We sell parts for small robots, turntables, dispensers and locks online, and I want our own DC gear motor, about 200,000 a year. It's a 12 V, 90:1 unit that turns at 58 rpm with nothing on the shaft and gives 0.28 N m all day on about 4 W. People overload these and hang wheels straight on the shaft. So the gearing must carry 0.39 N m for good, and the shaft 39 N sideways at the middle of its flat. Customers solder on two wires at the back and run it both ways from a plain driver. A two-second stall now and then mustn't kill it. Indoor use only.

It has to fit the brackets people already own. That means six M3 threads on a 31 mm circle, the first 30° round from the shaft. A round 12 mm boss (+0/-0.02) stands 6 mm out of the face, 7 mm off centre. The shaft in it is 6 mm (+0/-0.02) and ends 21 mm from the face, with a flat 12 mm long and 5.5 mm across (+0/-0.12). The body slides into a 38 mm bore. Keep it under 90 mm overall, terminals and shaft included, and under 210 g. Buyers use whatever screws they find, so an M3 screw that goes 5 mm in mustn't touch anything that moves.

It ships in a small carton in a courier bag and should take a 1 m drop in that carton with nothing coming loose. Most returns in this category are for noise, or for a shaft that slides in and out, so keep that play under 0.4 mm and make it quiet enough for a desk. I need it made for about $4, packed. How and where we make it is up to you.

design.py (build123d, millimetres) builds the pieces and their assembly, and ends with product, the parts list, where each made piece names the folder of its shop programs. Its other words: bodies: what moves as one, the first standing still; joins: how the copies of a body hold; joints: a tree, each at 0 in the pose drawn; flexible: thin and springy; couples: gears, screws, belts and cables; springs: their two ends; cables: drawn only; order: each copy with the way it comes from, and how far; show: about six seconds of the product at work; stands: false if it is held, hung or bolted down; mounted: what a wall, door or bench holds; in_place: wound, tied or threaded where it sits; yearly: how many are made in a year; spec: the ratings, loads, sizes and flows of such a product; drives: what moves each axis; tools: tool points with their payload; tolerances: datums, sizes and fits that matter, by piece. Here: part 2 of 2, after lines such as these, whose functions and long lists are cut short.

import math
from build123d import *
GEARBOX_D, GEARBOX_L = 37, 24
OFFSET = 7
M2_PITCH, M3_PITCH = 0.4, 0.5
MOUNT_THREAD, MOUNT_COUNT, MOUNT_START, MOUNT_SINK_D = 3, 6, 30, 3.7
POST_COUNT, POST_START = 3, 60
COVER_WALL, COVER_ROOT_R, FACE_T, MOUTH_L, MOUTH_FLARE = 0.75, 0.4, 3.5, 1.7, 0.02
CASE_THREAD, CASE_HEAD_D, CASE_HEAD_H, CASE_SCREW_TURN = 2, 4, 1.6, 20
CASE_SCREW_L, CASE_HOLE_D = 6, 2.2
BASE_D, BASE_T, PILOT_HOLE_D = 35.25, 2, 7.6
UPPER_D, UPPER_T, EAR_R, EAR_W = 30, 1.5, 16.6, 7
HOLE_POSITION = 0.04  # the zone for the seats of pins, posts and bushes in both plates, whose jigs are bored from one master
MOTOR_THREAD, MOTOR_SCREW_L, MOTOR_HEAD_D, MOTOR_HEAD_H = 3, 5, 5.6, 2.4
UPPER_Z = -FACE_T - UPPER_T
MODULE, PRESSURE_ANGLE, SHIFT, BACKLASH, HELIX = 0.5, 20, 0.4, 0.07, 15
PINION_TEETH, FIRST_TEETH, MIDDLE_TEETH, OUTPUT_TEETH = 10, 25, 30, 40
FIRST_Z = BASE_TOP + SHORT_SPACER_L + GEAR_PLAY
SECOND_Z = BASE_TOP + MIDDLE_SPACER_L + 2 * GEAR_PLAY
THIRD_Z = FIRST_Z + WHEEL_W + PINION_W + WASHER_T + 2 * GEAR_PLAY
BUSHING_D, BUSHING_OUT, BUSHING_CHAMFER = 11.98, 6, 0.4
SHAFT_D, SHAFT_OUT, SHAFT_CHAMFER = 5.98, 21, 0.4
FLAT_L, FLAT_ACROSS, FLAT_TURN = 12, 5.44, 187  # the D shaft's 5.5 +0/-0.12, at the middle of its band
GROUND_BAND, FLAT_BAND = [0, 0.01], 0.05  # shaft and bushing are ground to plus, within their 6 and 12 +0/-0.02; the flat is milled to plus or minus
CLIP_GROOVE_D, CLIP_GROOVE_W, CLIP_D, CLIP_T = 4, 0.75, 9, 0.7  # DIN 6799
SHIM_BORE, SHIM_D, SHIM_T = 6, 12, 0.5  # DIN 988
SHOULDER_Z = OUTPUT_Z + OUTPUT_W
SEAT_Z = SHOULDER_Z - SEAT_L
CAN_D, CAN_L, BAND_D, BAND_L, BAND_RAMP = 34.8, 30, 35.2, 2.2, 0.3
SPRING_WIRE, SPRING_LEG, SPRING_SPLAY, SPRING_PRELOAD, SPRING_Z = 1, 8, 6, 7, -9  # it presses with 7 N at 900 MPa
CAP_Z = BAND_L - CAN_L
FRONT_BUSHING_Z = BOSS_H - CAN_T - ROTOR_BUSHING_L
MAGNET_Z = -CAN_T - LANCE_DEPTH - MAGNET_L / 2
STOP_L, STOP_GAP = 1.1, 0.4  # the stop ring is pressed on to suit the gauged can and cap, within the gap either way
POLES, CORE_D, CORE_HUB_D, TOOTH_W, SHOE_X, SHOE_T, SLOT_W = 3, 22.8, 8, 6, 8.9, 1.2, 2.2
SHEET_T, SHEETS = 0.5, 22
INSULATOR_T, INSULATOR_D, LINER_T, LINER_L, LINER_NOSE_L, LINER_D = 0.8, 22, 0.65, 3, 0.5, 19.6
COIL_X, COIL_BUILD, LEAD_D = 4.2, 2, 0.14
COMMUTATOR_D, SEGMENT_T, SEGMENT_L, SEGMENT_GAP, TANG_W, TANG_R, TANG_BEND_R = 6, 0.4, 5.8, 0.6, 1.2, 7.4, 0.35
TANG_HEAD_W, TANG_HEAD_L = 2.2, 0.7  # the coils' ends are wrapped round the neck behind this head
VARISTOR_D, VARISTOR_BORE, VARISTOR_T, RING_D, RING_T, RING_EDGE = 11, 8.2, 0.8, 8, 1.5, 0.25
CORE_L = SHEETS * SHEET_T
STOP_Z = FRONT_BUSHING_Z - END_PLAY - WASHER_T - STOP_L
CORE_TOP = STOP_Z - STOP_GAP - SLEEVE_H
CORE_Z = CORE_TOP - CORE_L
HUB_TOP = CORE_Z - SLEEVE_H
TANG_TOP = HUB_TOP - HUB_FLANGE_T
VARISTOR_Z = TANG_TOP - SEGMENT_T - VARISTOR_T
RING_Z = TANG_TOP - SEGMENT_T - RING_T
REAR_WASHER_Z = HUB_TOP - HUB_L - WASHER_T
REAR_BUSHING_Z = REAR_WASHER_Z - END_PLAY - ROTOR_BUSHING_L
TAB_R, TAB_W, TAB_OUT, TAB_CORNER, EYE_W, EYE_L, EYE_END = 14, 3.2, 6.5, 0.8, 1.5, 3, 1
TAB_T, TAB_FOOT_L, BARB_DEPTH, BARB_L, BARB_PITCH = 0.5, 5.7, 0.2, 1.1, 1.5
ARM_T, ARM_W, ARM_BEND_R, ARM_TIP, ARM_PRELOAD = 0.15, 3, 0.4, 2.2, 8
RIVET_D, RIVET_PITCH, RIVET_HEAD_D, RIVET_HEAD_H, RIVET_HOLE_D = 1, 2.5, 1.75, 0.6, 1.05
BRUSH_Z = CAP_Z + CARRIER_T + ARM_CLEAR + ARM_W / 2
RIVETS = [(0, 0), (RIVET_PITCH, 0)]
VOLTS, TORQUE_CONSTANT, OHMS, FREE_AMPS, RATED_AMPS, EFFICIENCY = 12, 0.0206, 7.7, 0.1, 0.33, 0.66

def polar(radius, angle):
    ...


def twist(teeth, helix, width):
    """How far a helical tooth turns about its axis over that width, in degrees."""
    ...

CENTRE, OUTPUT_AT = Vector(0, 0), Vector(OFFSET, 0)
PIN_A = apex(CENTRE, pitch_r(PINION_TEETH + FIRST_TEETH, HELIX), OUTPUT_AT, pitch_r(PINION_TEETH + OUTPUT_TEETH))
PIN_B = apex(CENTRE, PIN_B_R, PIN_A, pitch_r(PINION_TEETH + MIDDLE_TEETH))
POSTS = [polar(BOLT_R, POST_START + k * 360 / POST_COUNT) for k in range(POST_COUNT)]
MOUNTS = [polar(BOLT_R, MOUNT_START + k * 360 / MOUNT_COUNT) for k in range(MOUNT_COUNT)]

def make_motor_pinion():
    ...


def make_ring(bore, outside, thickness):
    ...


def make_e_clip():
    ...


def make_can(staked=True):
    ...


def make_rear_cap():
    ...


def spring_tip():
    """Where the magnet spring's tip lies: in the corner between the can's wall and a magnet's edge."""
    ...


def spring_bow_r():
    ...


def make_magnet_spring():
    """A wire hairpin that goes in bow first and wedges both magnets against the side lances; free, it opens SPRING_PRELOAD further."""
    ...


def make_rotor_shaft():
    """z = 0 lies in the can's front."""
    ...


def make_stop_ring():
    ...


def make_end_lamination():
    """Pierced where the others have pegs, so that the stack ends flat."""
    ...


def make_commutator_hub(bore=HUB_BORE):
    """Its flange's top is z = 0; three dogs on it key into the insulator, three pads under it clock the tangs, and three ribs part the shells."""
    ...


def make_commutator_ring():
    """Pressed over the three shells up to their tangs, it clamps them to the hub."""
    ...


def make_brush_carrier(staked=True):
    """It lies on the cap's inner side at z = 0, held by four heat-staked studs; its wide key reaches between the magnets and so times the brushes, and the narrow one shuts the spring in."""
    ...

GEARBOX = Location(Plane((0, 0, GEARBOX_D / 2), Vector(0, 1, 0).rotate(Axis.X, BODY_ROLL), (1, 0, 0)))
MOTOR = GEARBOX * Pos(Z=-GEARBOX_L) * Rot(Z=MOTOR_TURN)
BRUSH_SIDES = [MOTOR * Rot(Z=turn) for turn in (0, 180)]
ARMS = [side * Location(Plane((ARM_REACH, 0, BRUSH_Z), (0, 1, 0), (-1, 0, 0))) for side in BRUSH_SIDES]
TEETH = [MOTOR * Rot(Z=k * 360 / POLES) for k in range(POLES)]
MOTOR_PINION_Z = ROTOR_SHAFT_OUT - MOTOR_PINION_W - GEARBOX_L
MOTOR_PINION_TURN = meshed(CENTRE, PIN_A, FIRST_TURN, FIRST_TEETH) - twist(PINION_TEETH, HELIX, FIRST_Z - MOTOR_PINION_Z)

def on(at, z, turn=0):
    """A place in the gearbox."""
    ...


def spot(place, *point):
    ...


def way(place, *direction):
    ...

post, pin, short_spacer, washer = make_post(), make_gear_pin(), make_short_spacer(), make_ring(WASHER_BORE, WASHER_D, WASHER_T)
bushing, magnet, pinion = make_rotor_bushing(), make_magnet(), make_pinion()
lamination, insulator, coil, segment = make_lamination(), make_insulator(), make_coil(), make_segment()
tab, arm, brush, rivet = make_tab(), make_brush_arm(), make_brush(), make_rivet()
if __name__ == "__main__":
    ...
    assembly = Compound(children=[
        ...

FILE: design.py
        on(OUTPUT_AT, SEAT_Z - CLIP_T) * make_e_clip(),  # Retaining ring-1
        on(OUTPUT_AT, SHOULDER_Z) * make_ring(SHIM_BORE, SHIM_D, SHIM_T),  # Shim-1
        on(CENTRE, MOTOR_PINION_Z, MOTOR_PINION_TURN) * make_motor_pinion(),  # Motor pinion-1
        MOTOR * make_can(),  # Can-1
        *[side * Pos(Z=MAGNET_Z) * Rot(Z=90) * magnet for side in BRUSH_SIDES],  # Magnet
        MOTOR * Location(Plane.YZ.offset(spring_tip().X)) * Pos(Y=SPRING_Z) * make_magnet_spring(),  # Magnet spring-1
        *[MOTOR * Pos(Z=z) * bushing for z in (FRONT_BUSHING_Z, REAR_BUSHING_Z)],  # Rotor bushing
        MOTOR * make_rotor_shaft(),  # Rotor shaft-1
        *[MOTOR * Pos(Z=CORE_Z + k * SHEET_T) * lamination for k in range(SHEETS - 1)],  # Lamination
        MOTOR * Pos(Z=CORE_TOP - SHEET_T) * make_end_lamination(),  # End lamination-1
        MOTOR * Pos(Z=CORE_TOP) * insulator,  # Insulator-1
        MOTOR * Pos(Z=CORE_Z) * Rot(X=180) * insulator,  # Insulator-2
        *[tooth * Pos(Z=CORE_Z + CORE_L / 2) * coil for tooth in TEETH],  # Coil
        MOTOR * Pos(Z=HUB_TOP) * Rot(Z=180 / POLES) * make_commutator_hub(),  # Commutator hub-1
        *[tooth * Pos(Z=TANG_TOP) * Rot(Z=180 / POLES) * segment for tooth in TEETH],  # Segment
        MOTOR * Pos(Z=VARISTOR_Z) * make_ring(VARISTOR_BORE, VARISTOR_D, VARISTOR_T),  # Varistor-1
        MOTOR * Pos(Z=RING_Z) * make_commutator_ring(),  # Commutator ring-1
        MOTOR * Pos(Z=STOP_Z) * make_stop_ring(),  # Stop ring-1
        MOTOR * Pos(Z=STOP_Z + STOP_L) * washer,  # Thrust washer-2
        MOTOR * Pos(Z=REAR_WASHER_Z) * washer,  # Thrust washer-3
        MOTOR * Pos(Z=CAP_Z) * make_rear_cap(),  # Rear cap-1
        MOTOR * Pos(Z=CAP_Z) * make_brush_carrier(),  # Brush carrier-1
        *[place * Pos(Z=-TAB_T) * tab for place in ARMS],  # Tab
        *[place * arm for place in ARMS],  # Brush arm
        *[place * Pos(x, y, ARM_T) * rivet for place in ARMS for x, y in RIVETS],  # Rivet
        *[side * Pos(Z=BRUSH_Z) * Rot(Z=90) * brush for side in BRUSH_SIDES],  # Brush
    ])


def copies(name, count):
    return [f"{name}-{k + 1}" for k in range(count)]


def made(name, material, finish, **more):
    return {name: {"folder": name.lower().replace(" ", "_"), "material": material, "finish": finish, **more}}


def thread(d, pitch, at, top, depth):
    return {"male": False, "d": d, "pitch": pitch, "from": [at.X, at.Y, top], "to": [at.X, at.Y, top - depth]}


def hinge(name, at, z):
    return {"name": name, "type": "hinge", "on": "housing", "moves": name, "at": spot(on(at, z), 0, 0, 0), "axis": FRONT}


def reamed_plate(thickness, face_z, seats):
    """A frame plate's drawing: it lies on the posts with that face, and its seats count from the output's."""
    holes = [[round(at.X, 3), round(at.Y, 3), thickness / 2] for at in seats]
    return {"datums": [[-OFFSET, -OFFSET, face_z], *holes[:2]], "features": [{"at": at, "size": "H7", "position": HOLE_POSITION} for at in holes]}


def put(names, side, travel, **more):
    return {"put": [names] if isinstance(names, str) else names, "from": side, "travel": travel, **more}


def lead(tooth, side):
    """One end of a coil, from its rear end turn to the neck of the tang beside it."""
    start = (COIL_X + 1, side * TOOTH_W / 2, CORE_Z - INSULATOR_T - COIL_BUILD)
    tang = polar(TANG_R - TANG_HEAD_L - 2 * LEAD_D, side * 180 / POLES)
    run = way(tooth, *(Vector(tang.X, tang.Y, TANG_TOP) - Vector(start)).normalized())
    return {"d": LEAD_D, "finish": "copper", "through": [["rotor", spot(tooth, *start), run], ["rotor", spot(tooth, tang.X, tang.Y, TANG_TOP), run]]}


FRONT, REAR = [1, 0, 0], [-1, 0, 0]
RATIO = FIRST_TEETH * MIDDLE_TEETH**2 * OUTPUT_TEETH / PINION_TEETH**4
RATED_TORQUE, STALL_TORQUE = (round((amps - FREE_AMPS) * TORQUE_CONSTANT * RATIO * EFFICIENCY, 2) for amps in (RATED_AMPS, VOLTS / OHMS))  # 0.28 and 1.78 N m
GEARBOX_TORQUE = 0.39  # N m, the most that four stages may carry for good
FREE_SPEED = round(math.degrees((VOLTS - FREE_AMPS * OHMS) / TORQUE_CONSTANT) / RATIO)  # degrees a second: 58 rpm, and 49 at the rated torque
LAMINATIONS, COILS, SEGMENTS = ["End lamination-1", *copies("Lamination", SHEETS - 1)[::-1]], copies("Coil", POLES), copies("Segment", POLES)
SPRING_TIP_Z = SPRING_Z + spring_bow_r() * math.sin(math.radians(SPRING_SPLAY)) - SPRING_LEG * math.cos(math.radians(SPRING_SPLAY))
FRAME_SEATS = [OUTPUT_AT, PIN_A, PIN_B, *POSTS]
FLAT_AT = spot(on(OUTPUT_AT, SHAFT_OUT - FLAT_L / 2), 0, 0, 0)

product = {
    "name": "DC gear motor, 12 V, 90:1",
    "yearly": 200000,
    "pieces": {
        **made("Cover", "zinc", "chrome", threads=[thread(MOUNT_THREAD, M3_PITCH, at, 0, FACE_T) for at in MOUNTS]),
        **made("Upper plate", "steel DC01", "zinc steel"),
        **made("Base plate", "steel DC01", "zinc steel"),
        **made("Post", "brass C260", "brass", set=True),
        **made("Gear pin", "bearing steel 100Cr6", "steel"),
        **made("Output bushing", "sintered steel", "steel"),
        **made("Tail bush", "brass C360", "brass"),
        **made("Short spacer", "brass C360", "brass"),
        **made("Middle spacer", "brass C360", "brass"),
        **made("Long spacer", "brass C360", "brass"),
        **made("Motor pinion", "brass C360", "brass"),
        **made("Helical wheel", "free-cutting steel 11SMnPb30", "blackened steel"),
        **made("Pinion", "case-hardening steel 16MnCr5", "bronze-tinted steel"),
        **made("Long pinion", "case-hardening steel 16MnCr5", "steel"),
        **made("Middle wheel", "steel C45", "bronze-tinted steel"),
        **made("Third wheel", "alloy steel 42CrMo4", "steel"),
        **made("Output wheel", "sintered steel", "steel"),
        **made("Output shaft", "stainless steel 420", "stainless steel"),
        **made("Can", "steel DC01", "zinc steel", set=True),
        **made("Rear cap", "steel DC01", "zinc steel"),
        **made("Magnet spring", "spring steel", "steel", flexible=True),
        **made("Rotor bushing", "sintered steel", "steel"),
        **made("Rotor shaft", "stainless steel 420", "stainless steel"),
        **made("Stop ring", "brass C360", "brass"),
        **made("Lamination", "electrical steel M400-50A", "steel"),
        **made("End lamination", "electrical steel M400-50A", "steel"),
        **made("Insulator", "PA6", "white plastic"),
        **made("Commutator hub", "PBT-GF30 V0", "black plastic"),
        **made("Commutator ring", "PA6", "white plastic"),
        **made("Segment", "copper", "copper"),
        **made("Brush carrier", "PA6-GF30 V0", "white plastic", set=True),
        **made("Brush arm", "phosphor bronze", "bronze", flexible=True),
        **made("Tab", "brass C260", "brass"),
        "Case screw": {"bought": f"ISO7045 M{CASE_THREAD}x{CASE_SCREW_L}"},
        "Motor screw": {"bought": f"ISO7045 M{MOTOR_THREAD}x{MOTOR_SCREW_L}"},
        "Retaining ring": {"bought": f"DIN6799 {CLIP_GROOVE_D}", "flexible": True},
        "Shim": {"bought": "shim ring 6 x 12 x 0.5, steel, DIN 988", "material": "steel strip, cold rolled", "finish": "steel", "grams": 0.33},
        "Thrust washer": {"bought": "ptfe washer M2, 2.2 x 5 x 0.3", "material": "ptfe", "finish": "white plastic", "grams": 0.01},
        "Magnet": {"bought": "ferrite arc magnet Y30, 32.7 x 23.6 x 20, 140 degrees", "material": "ferrite", "finish": "dark grey", "grams": 15.3},
        "Coil": {"bought": "enamelled copper winding wire 0.14 mm, 8.5 m (185 turns, 9.5 ohm)", "material": "copper", "finish": "copper", "grams": 1.25},
        "Varistor": {"bought": "ring varistor 18 V, three tinned electrodes, 11 x 8.2 x 0.8", "material": "ceramic", "finish": "dark grey", "grams": 0.17},
        "Brush": {"bought": "carbon brush 2.4 x 2.2 x 3.7, copper-graphite, 2 A", "material": "carbon", "finish": "black", "grams": 0.05},
        "Rivet": {"bought": f"RIVET {RIVET_D}x{TAB_T + ARM_T}", "finish": "brass"},
    },
    "bodies": {  # spacers, thrust washers and the shim are free to turn, and stand with the body that they lie on
        "housing": ["Cover-1", "Can-1"],
        "output": ["Output shaft-1", "Output wheel-1", "Retaining ring-1", "Shim-1"],
        "third gear": ["Third wheel-1", "Long pinion-1"],
        "second gear": ["Middle wheel-1", "Pinion-2"],
        "first gear": ["Helical wheel-1", "Pinion-1"],
        "rotor": ["Rotor shaft-1", "Motor pinion-1", *LAMINATIONS, *copies("Insulator", 2), *COILS, "Commutator hub-1", *SEGMENTS, "Varistor-1", "Commutator ring-1",
                  "Stop ring-1", "Thrust washer-2", "Thrust washer-3"],
    },
    "joins": [
        *[[name, "Base plate-1", "stake"] for name in copies("Post", POST_COUNT)],
        *[[name, "Base plate-1", "press"] for name in (*copies("Gear pin", 2), "Tail bush-1")],
        ["Output bushing-1", "Upper plate-1", "press"],
        ["Output wheel-1", "Output shaft-1", "press"],
        ["Helical wheel-1", "Pinion-1", "press"],
        ["Middle wheel-1", "Pinion-2", "press"],
        ["Third wheel-1", "Long pinion-1", "press"],
        *[[name, "Rotor shaft-1", "press"] for name in ("Motor pinion-1", "Stop ring-1", *LAMINATIONS, "Commutator hub-1")],
        *[[upper, lower, "press"] for upper, lower in zip(LAMINATIONS, LAMINATIONS[1:])],  # by their interlock pegs
        *[[name, insulator, "tie"] for name in COILS for insulator in copies("Insulator", 2)],  # wound on under tension, then varnished
        *[[name, holder, "press"] for name in SEGMENTS for holder in ("Commutator hub-1", "Commutator ring-1")],  # the ring squeezes the shells on to the hub
        *[[name, "Varistor-1", "solder"] for name in SEGMENTS],
        *[[name, "Can-1", "glue"] for name in copies("Magnet", 2)],
        ["Rotor bushing-1", "Can-1", "press"],
        ["Rotor bushing-2", "Rear cap-1", "press"],
        ["Can-1", "Rear cap-1", "stake"],
        ["Brush carrier-1", "Rear cap-1", "stake"],
        *[[name, "Brush carrier-1", "press"] for name in copies("Tab", 2)],  # held by their barbs; the nylon that these push aside is left drawn
        *[[f"Brush-{k}", f"Brush arm-{k}", "press"] for k in (1, 2)],
    ],
    # Teeth and pins are greased, and the five screws are set with thread-locker; neither is drawn
    "joints": [hinge("output", OUTPUT_AT, 0), hinge("third gear", PIN_A, THIRD_Z), hinge("second gear", PIN_B, SECOND_Z), hinge("first gear", PIN_A, FIRST_Z), hinge("rotor", CENTRE, -GEARBOX_L)],
    "couples": [
        {"follows": "third gear", "drive": "output", "ratio": -OUTPUT_TEETH / PINION_TEETH, "between": ["Long pinion-1", "Output wheel-1"]},
        {"follows": "second gear", "drive": "third gear", "ratio": -MIDDLE_TEETH / PINION_TEETH, "between": ["Pinion-2", "Third wheel-1"]},
        {"follows": "first gear", "drive": "second gear", "ratio": -MIDDLE_TEETH / PINION_TEETH, "between": ["Pinion-1", "Middle wheel-1"]},
        {"follows": "rotor", "drive": "first gear", "ratio": -FIRST_TEETH / PINION_TEETH, "between": ["Motor pinion-1", "Helical wheel-1"]},
    ],
    "springs": [{"copy": "Magnet spring-1", **{end: ["housing", spot(MOTOR, spring_tip().X, side * spring_tip().Y, SPRING_TIP_Z)] for end, side in (("from", -1), ("to", 1))}}],
    "drives": [{"joint": "output", "by": ["Magnet-1", "Coil-1"], "rated": RATED_TORQUE, "peak": STALL_TORQUE, "speed": FREE_SPEED, "brake": False}],
    "tools": [{"on": "Output shaft-1", "at": FLAT_AT, "payload_kg": 2.8}],  # the rated torque lifts this on a 10 mm radius
    # One rail: 12 V from the user's H-bridge, 0.33 A rated and 1.6 A stalled, soldered to the two tabs; opening it stops the motor.
    # Tab-1, arm, brush, segment, the three coils in delta, segment, brush, arm, Tab-2. There is no brake, encoder, sensor or board.
    # Running, the back voltage leaves 0.8 W of heat in coils and brushes, which the can gives off. Stalled it is 19 W, for seconds only:
    # the motor has no cut-out, so the driver must limit the current. The six leads below are the coils' ends, soldered to the tangs.
    "cables": [lead(tooth, side) for tooth in TEETH for side in (-1, 1)],
    "order": [
        {"group": "commutator", "steps": [
            {"put": ["Commutator hub-1"]}, *[put(name, REAR, 8) for name in SEGMENTS], put("Commutator ring-1", REAR, 8)]},
        {"group": "core", "steps": [{"put": LAMINATIONS[:1]}, *[put(name, REAR, 1) for name in LAMINATIONS[1:]]]},  # stacked in the die, by the stroke that blanks each sheet
        {"group": "rotor", "steps": [
            {"put": ["@core"]}, put("Rotor shaft-1", REAR, 26),  # in one stroke, to the fixture's stop
            put("Insulator-1", FRONT, 18), put("Insulator-2", REAR, 20), put("@commutator", REAR, 14),
            {"put": COILS, "in_place": "wound"}, put("Varistor-1", REAR, 12), put("Thrust washer-3", REAR, 6)]},
        # The wound rotor is varnished, skimmed on its commutator and balanced, which are no steps here
        *[{"group": f"brush set {k + 1}", "steps": [
            {"put": [f"Tab-{k + 1}"]}, put(f"Brush arm-{k + 1}", way(place, 0, 0, 1), 4), put([f"Rivet-{2 * k + 1}", f"Rivet-{2 * k + 2}"], way(place, 0, 0, -1), 4),
            put(f"Brush-{k + 1}", way(place, -1, 0, 0), 3)]} for k, place in enumerate(ARMS)],
        {"group": "end cap", "steps": [
            {"put": ["Rear cap-1"]}, put("Rotor bushing-2", FRONT, 6), put("Brush carrier-1", FRONT, 6),
            put("@brush set 1", FRONT, 16), put("@brush set 2", FRONT, 16)]},
        {"group": "frame", "steps": [
            {"put": ["Base plate-1"]}, put(copies("Post", POST_COUNT), FRONT, 5), put("Tail bush-1", FRONT, 5), put(copies("Gear pin", 2), FRONT, 5)]},
        {"group": "first gear", "steps": [{"put": ["Helical wheel-1"]}, put("Pinion-1", FRONT, 5)]},
        {"group": "second gear", "steps": [{"put": ["Middle wheel-1"]}, put("Pinion-2", FRONT, 5)]},
        {"group": "third gear", "steps": [{"put": ["Third wheel-1"]}, put("Long pinion-1", FRONT, 5)]},
        {"group": "output", "steps": [
            {"put": ["Output shaft-1"]}, put("Output wheel-1", REAR, 20), put("Retaining ring-1", way(GEARBOX, 1, 0, 0), 8), put("Shim-1", FRONT, 30)]},
        {"group": "bearing plate", "steps": [{"put": ["Upper plate-1"]}, put("Output bushing-1", REAR, 14)]},
        {"group": "stator", "steps": [  # the spring holds the magnets on their lances while the glue cures; they are magnetised once the motor is shut
            {"put": ["Can-1"]}, put("Rotor bushing-1", REAR, 34), put(copies("Magnet", 2), REAR, 30), put("Magnet spring-1", REAR, 28)]},
        {"group": "rotor and cap", "steps": [  # both bushings are gauged from the cap's seat, and the stop ring is pressed on to leave 0.2 of end play
            {"put": ["@rotor"]}, put("Stop ring-1", FRONT, 12), put("Thrust washer-2", FRONT, 10),
            put("@end cap", REAR, 12)]},  # a fork spreads the brushes from the open side
        {"put": ["@stator"]},
        put("@rotor and cap", REAR, 40),
        put("Motor pinion-1", FRONT, 6),  # against an anvil under the shaft's rear end
        put("@frame", FRONT, 10),
        put(copies("Motor screw", 2), FRONT, 25),
        put(["Short spacer-1", "Middle spacer-1"], FRONT, 22),
        put("@first gear", FRONT, 20, lead=-360 / twist(FIRST_TEETH, HELIX, 1), at=spot(on(PIN_A, FIRST_Z), 0, 0, 0)),
        put("@second gear", FRONT, 16),
        put("Thrust washer-1", FRONT, 14),
        put("@third gear", FRONT, 14),
        put(["Short spacer-2", "Long spacer-1"], FRONT, 10),
        put("@output", FRONT, 24),
        put("@bearing plate", FRONT, 30),
        put("Cover-1", FRONT, 46),
        put(copies("Case screw", POST_COUNT), FRONT, 12),
    ],
    "show": [
        {"move": {"output": 180}, "seconds": 2, "steady": True},
        {"move": {"output": 720}, "seconds": 1.7, "steady": True},
        {"move": {"output": 0}, "seconds": 2.3, "steady": True},
    ],
    "tolerances": {
        "Base plate": reamed_plate(BASE_T, BASE_T, FRAME_SEATS), "Upper plate": reamed_plate(UPPER_T, 0, FRAME_SEATS),
        "Output shaft": {"datums": [[-SHAFT_D / 2, 0, 0]],
                         "features": [{"at": [-SHAFT_D / 2, 0, 0], "size": GROUND_BAND},
                                      {"at": [round(FLAT_ACROSS - SHAFT_D / 2, 3), 0, SHAFT_OUT - FLAT_L / 2], "place": FLAT_BAND}]},
        "Output bushing": {"features": [{"at": [BUSHING_D / 2, 0, BUSHING_OUT / 2 - UPPER_Z], "size": GROUND_BAND}]},
    },
    "stands": False,
    "mounted": ["Cover-1"],
    "spec": {
        "size": [SHAFT_OUT + GEARBOX_L + CAN_L + TAB_OUT, GEARBOX_D, GEARBOX_D],
        "grams": 180,
        "volts": VOLTS,
        "watts": 4,
        "mates": [["Cover-1", "PCD 31"], ["Cover-1", "M3"]],
        "loads": [{"joint": "output", "newton_metres": GEARBOX_TORQUE}, {"on": "Output shaft-1", "newtons": 39, "way": [0, 0, -1], "at": FLAT_AT}],
    },
}
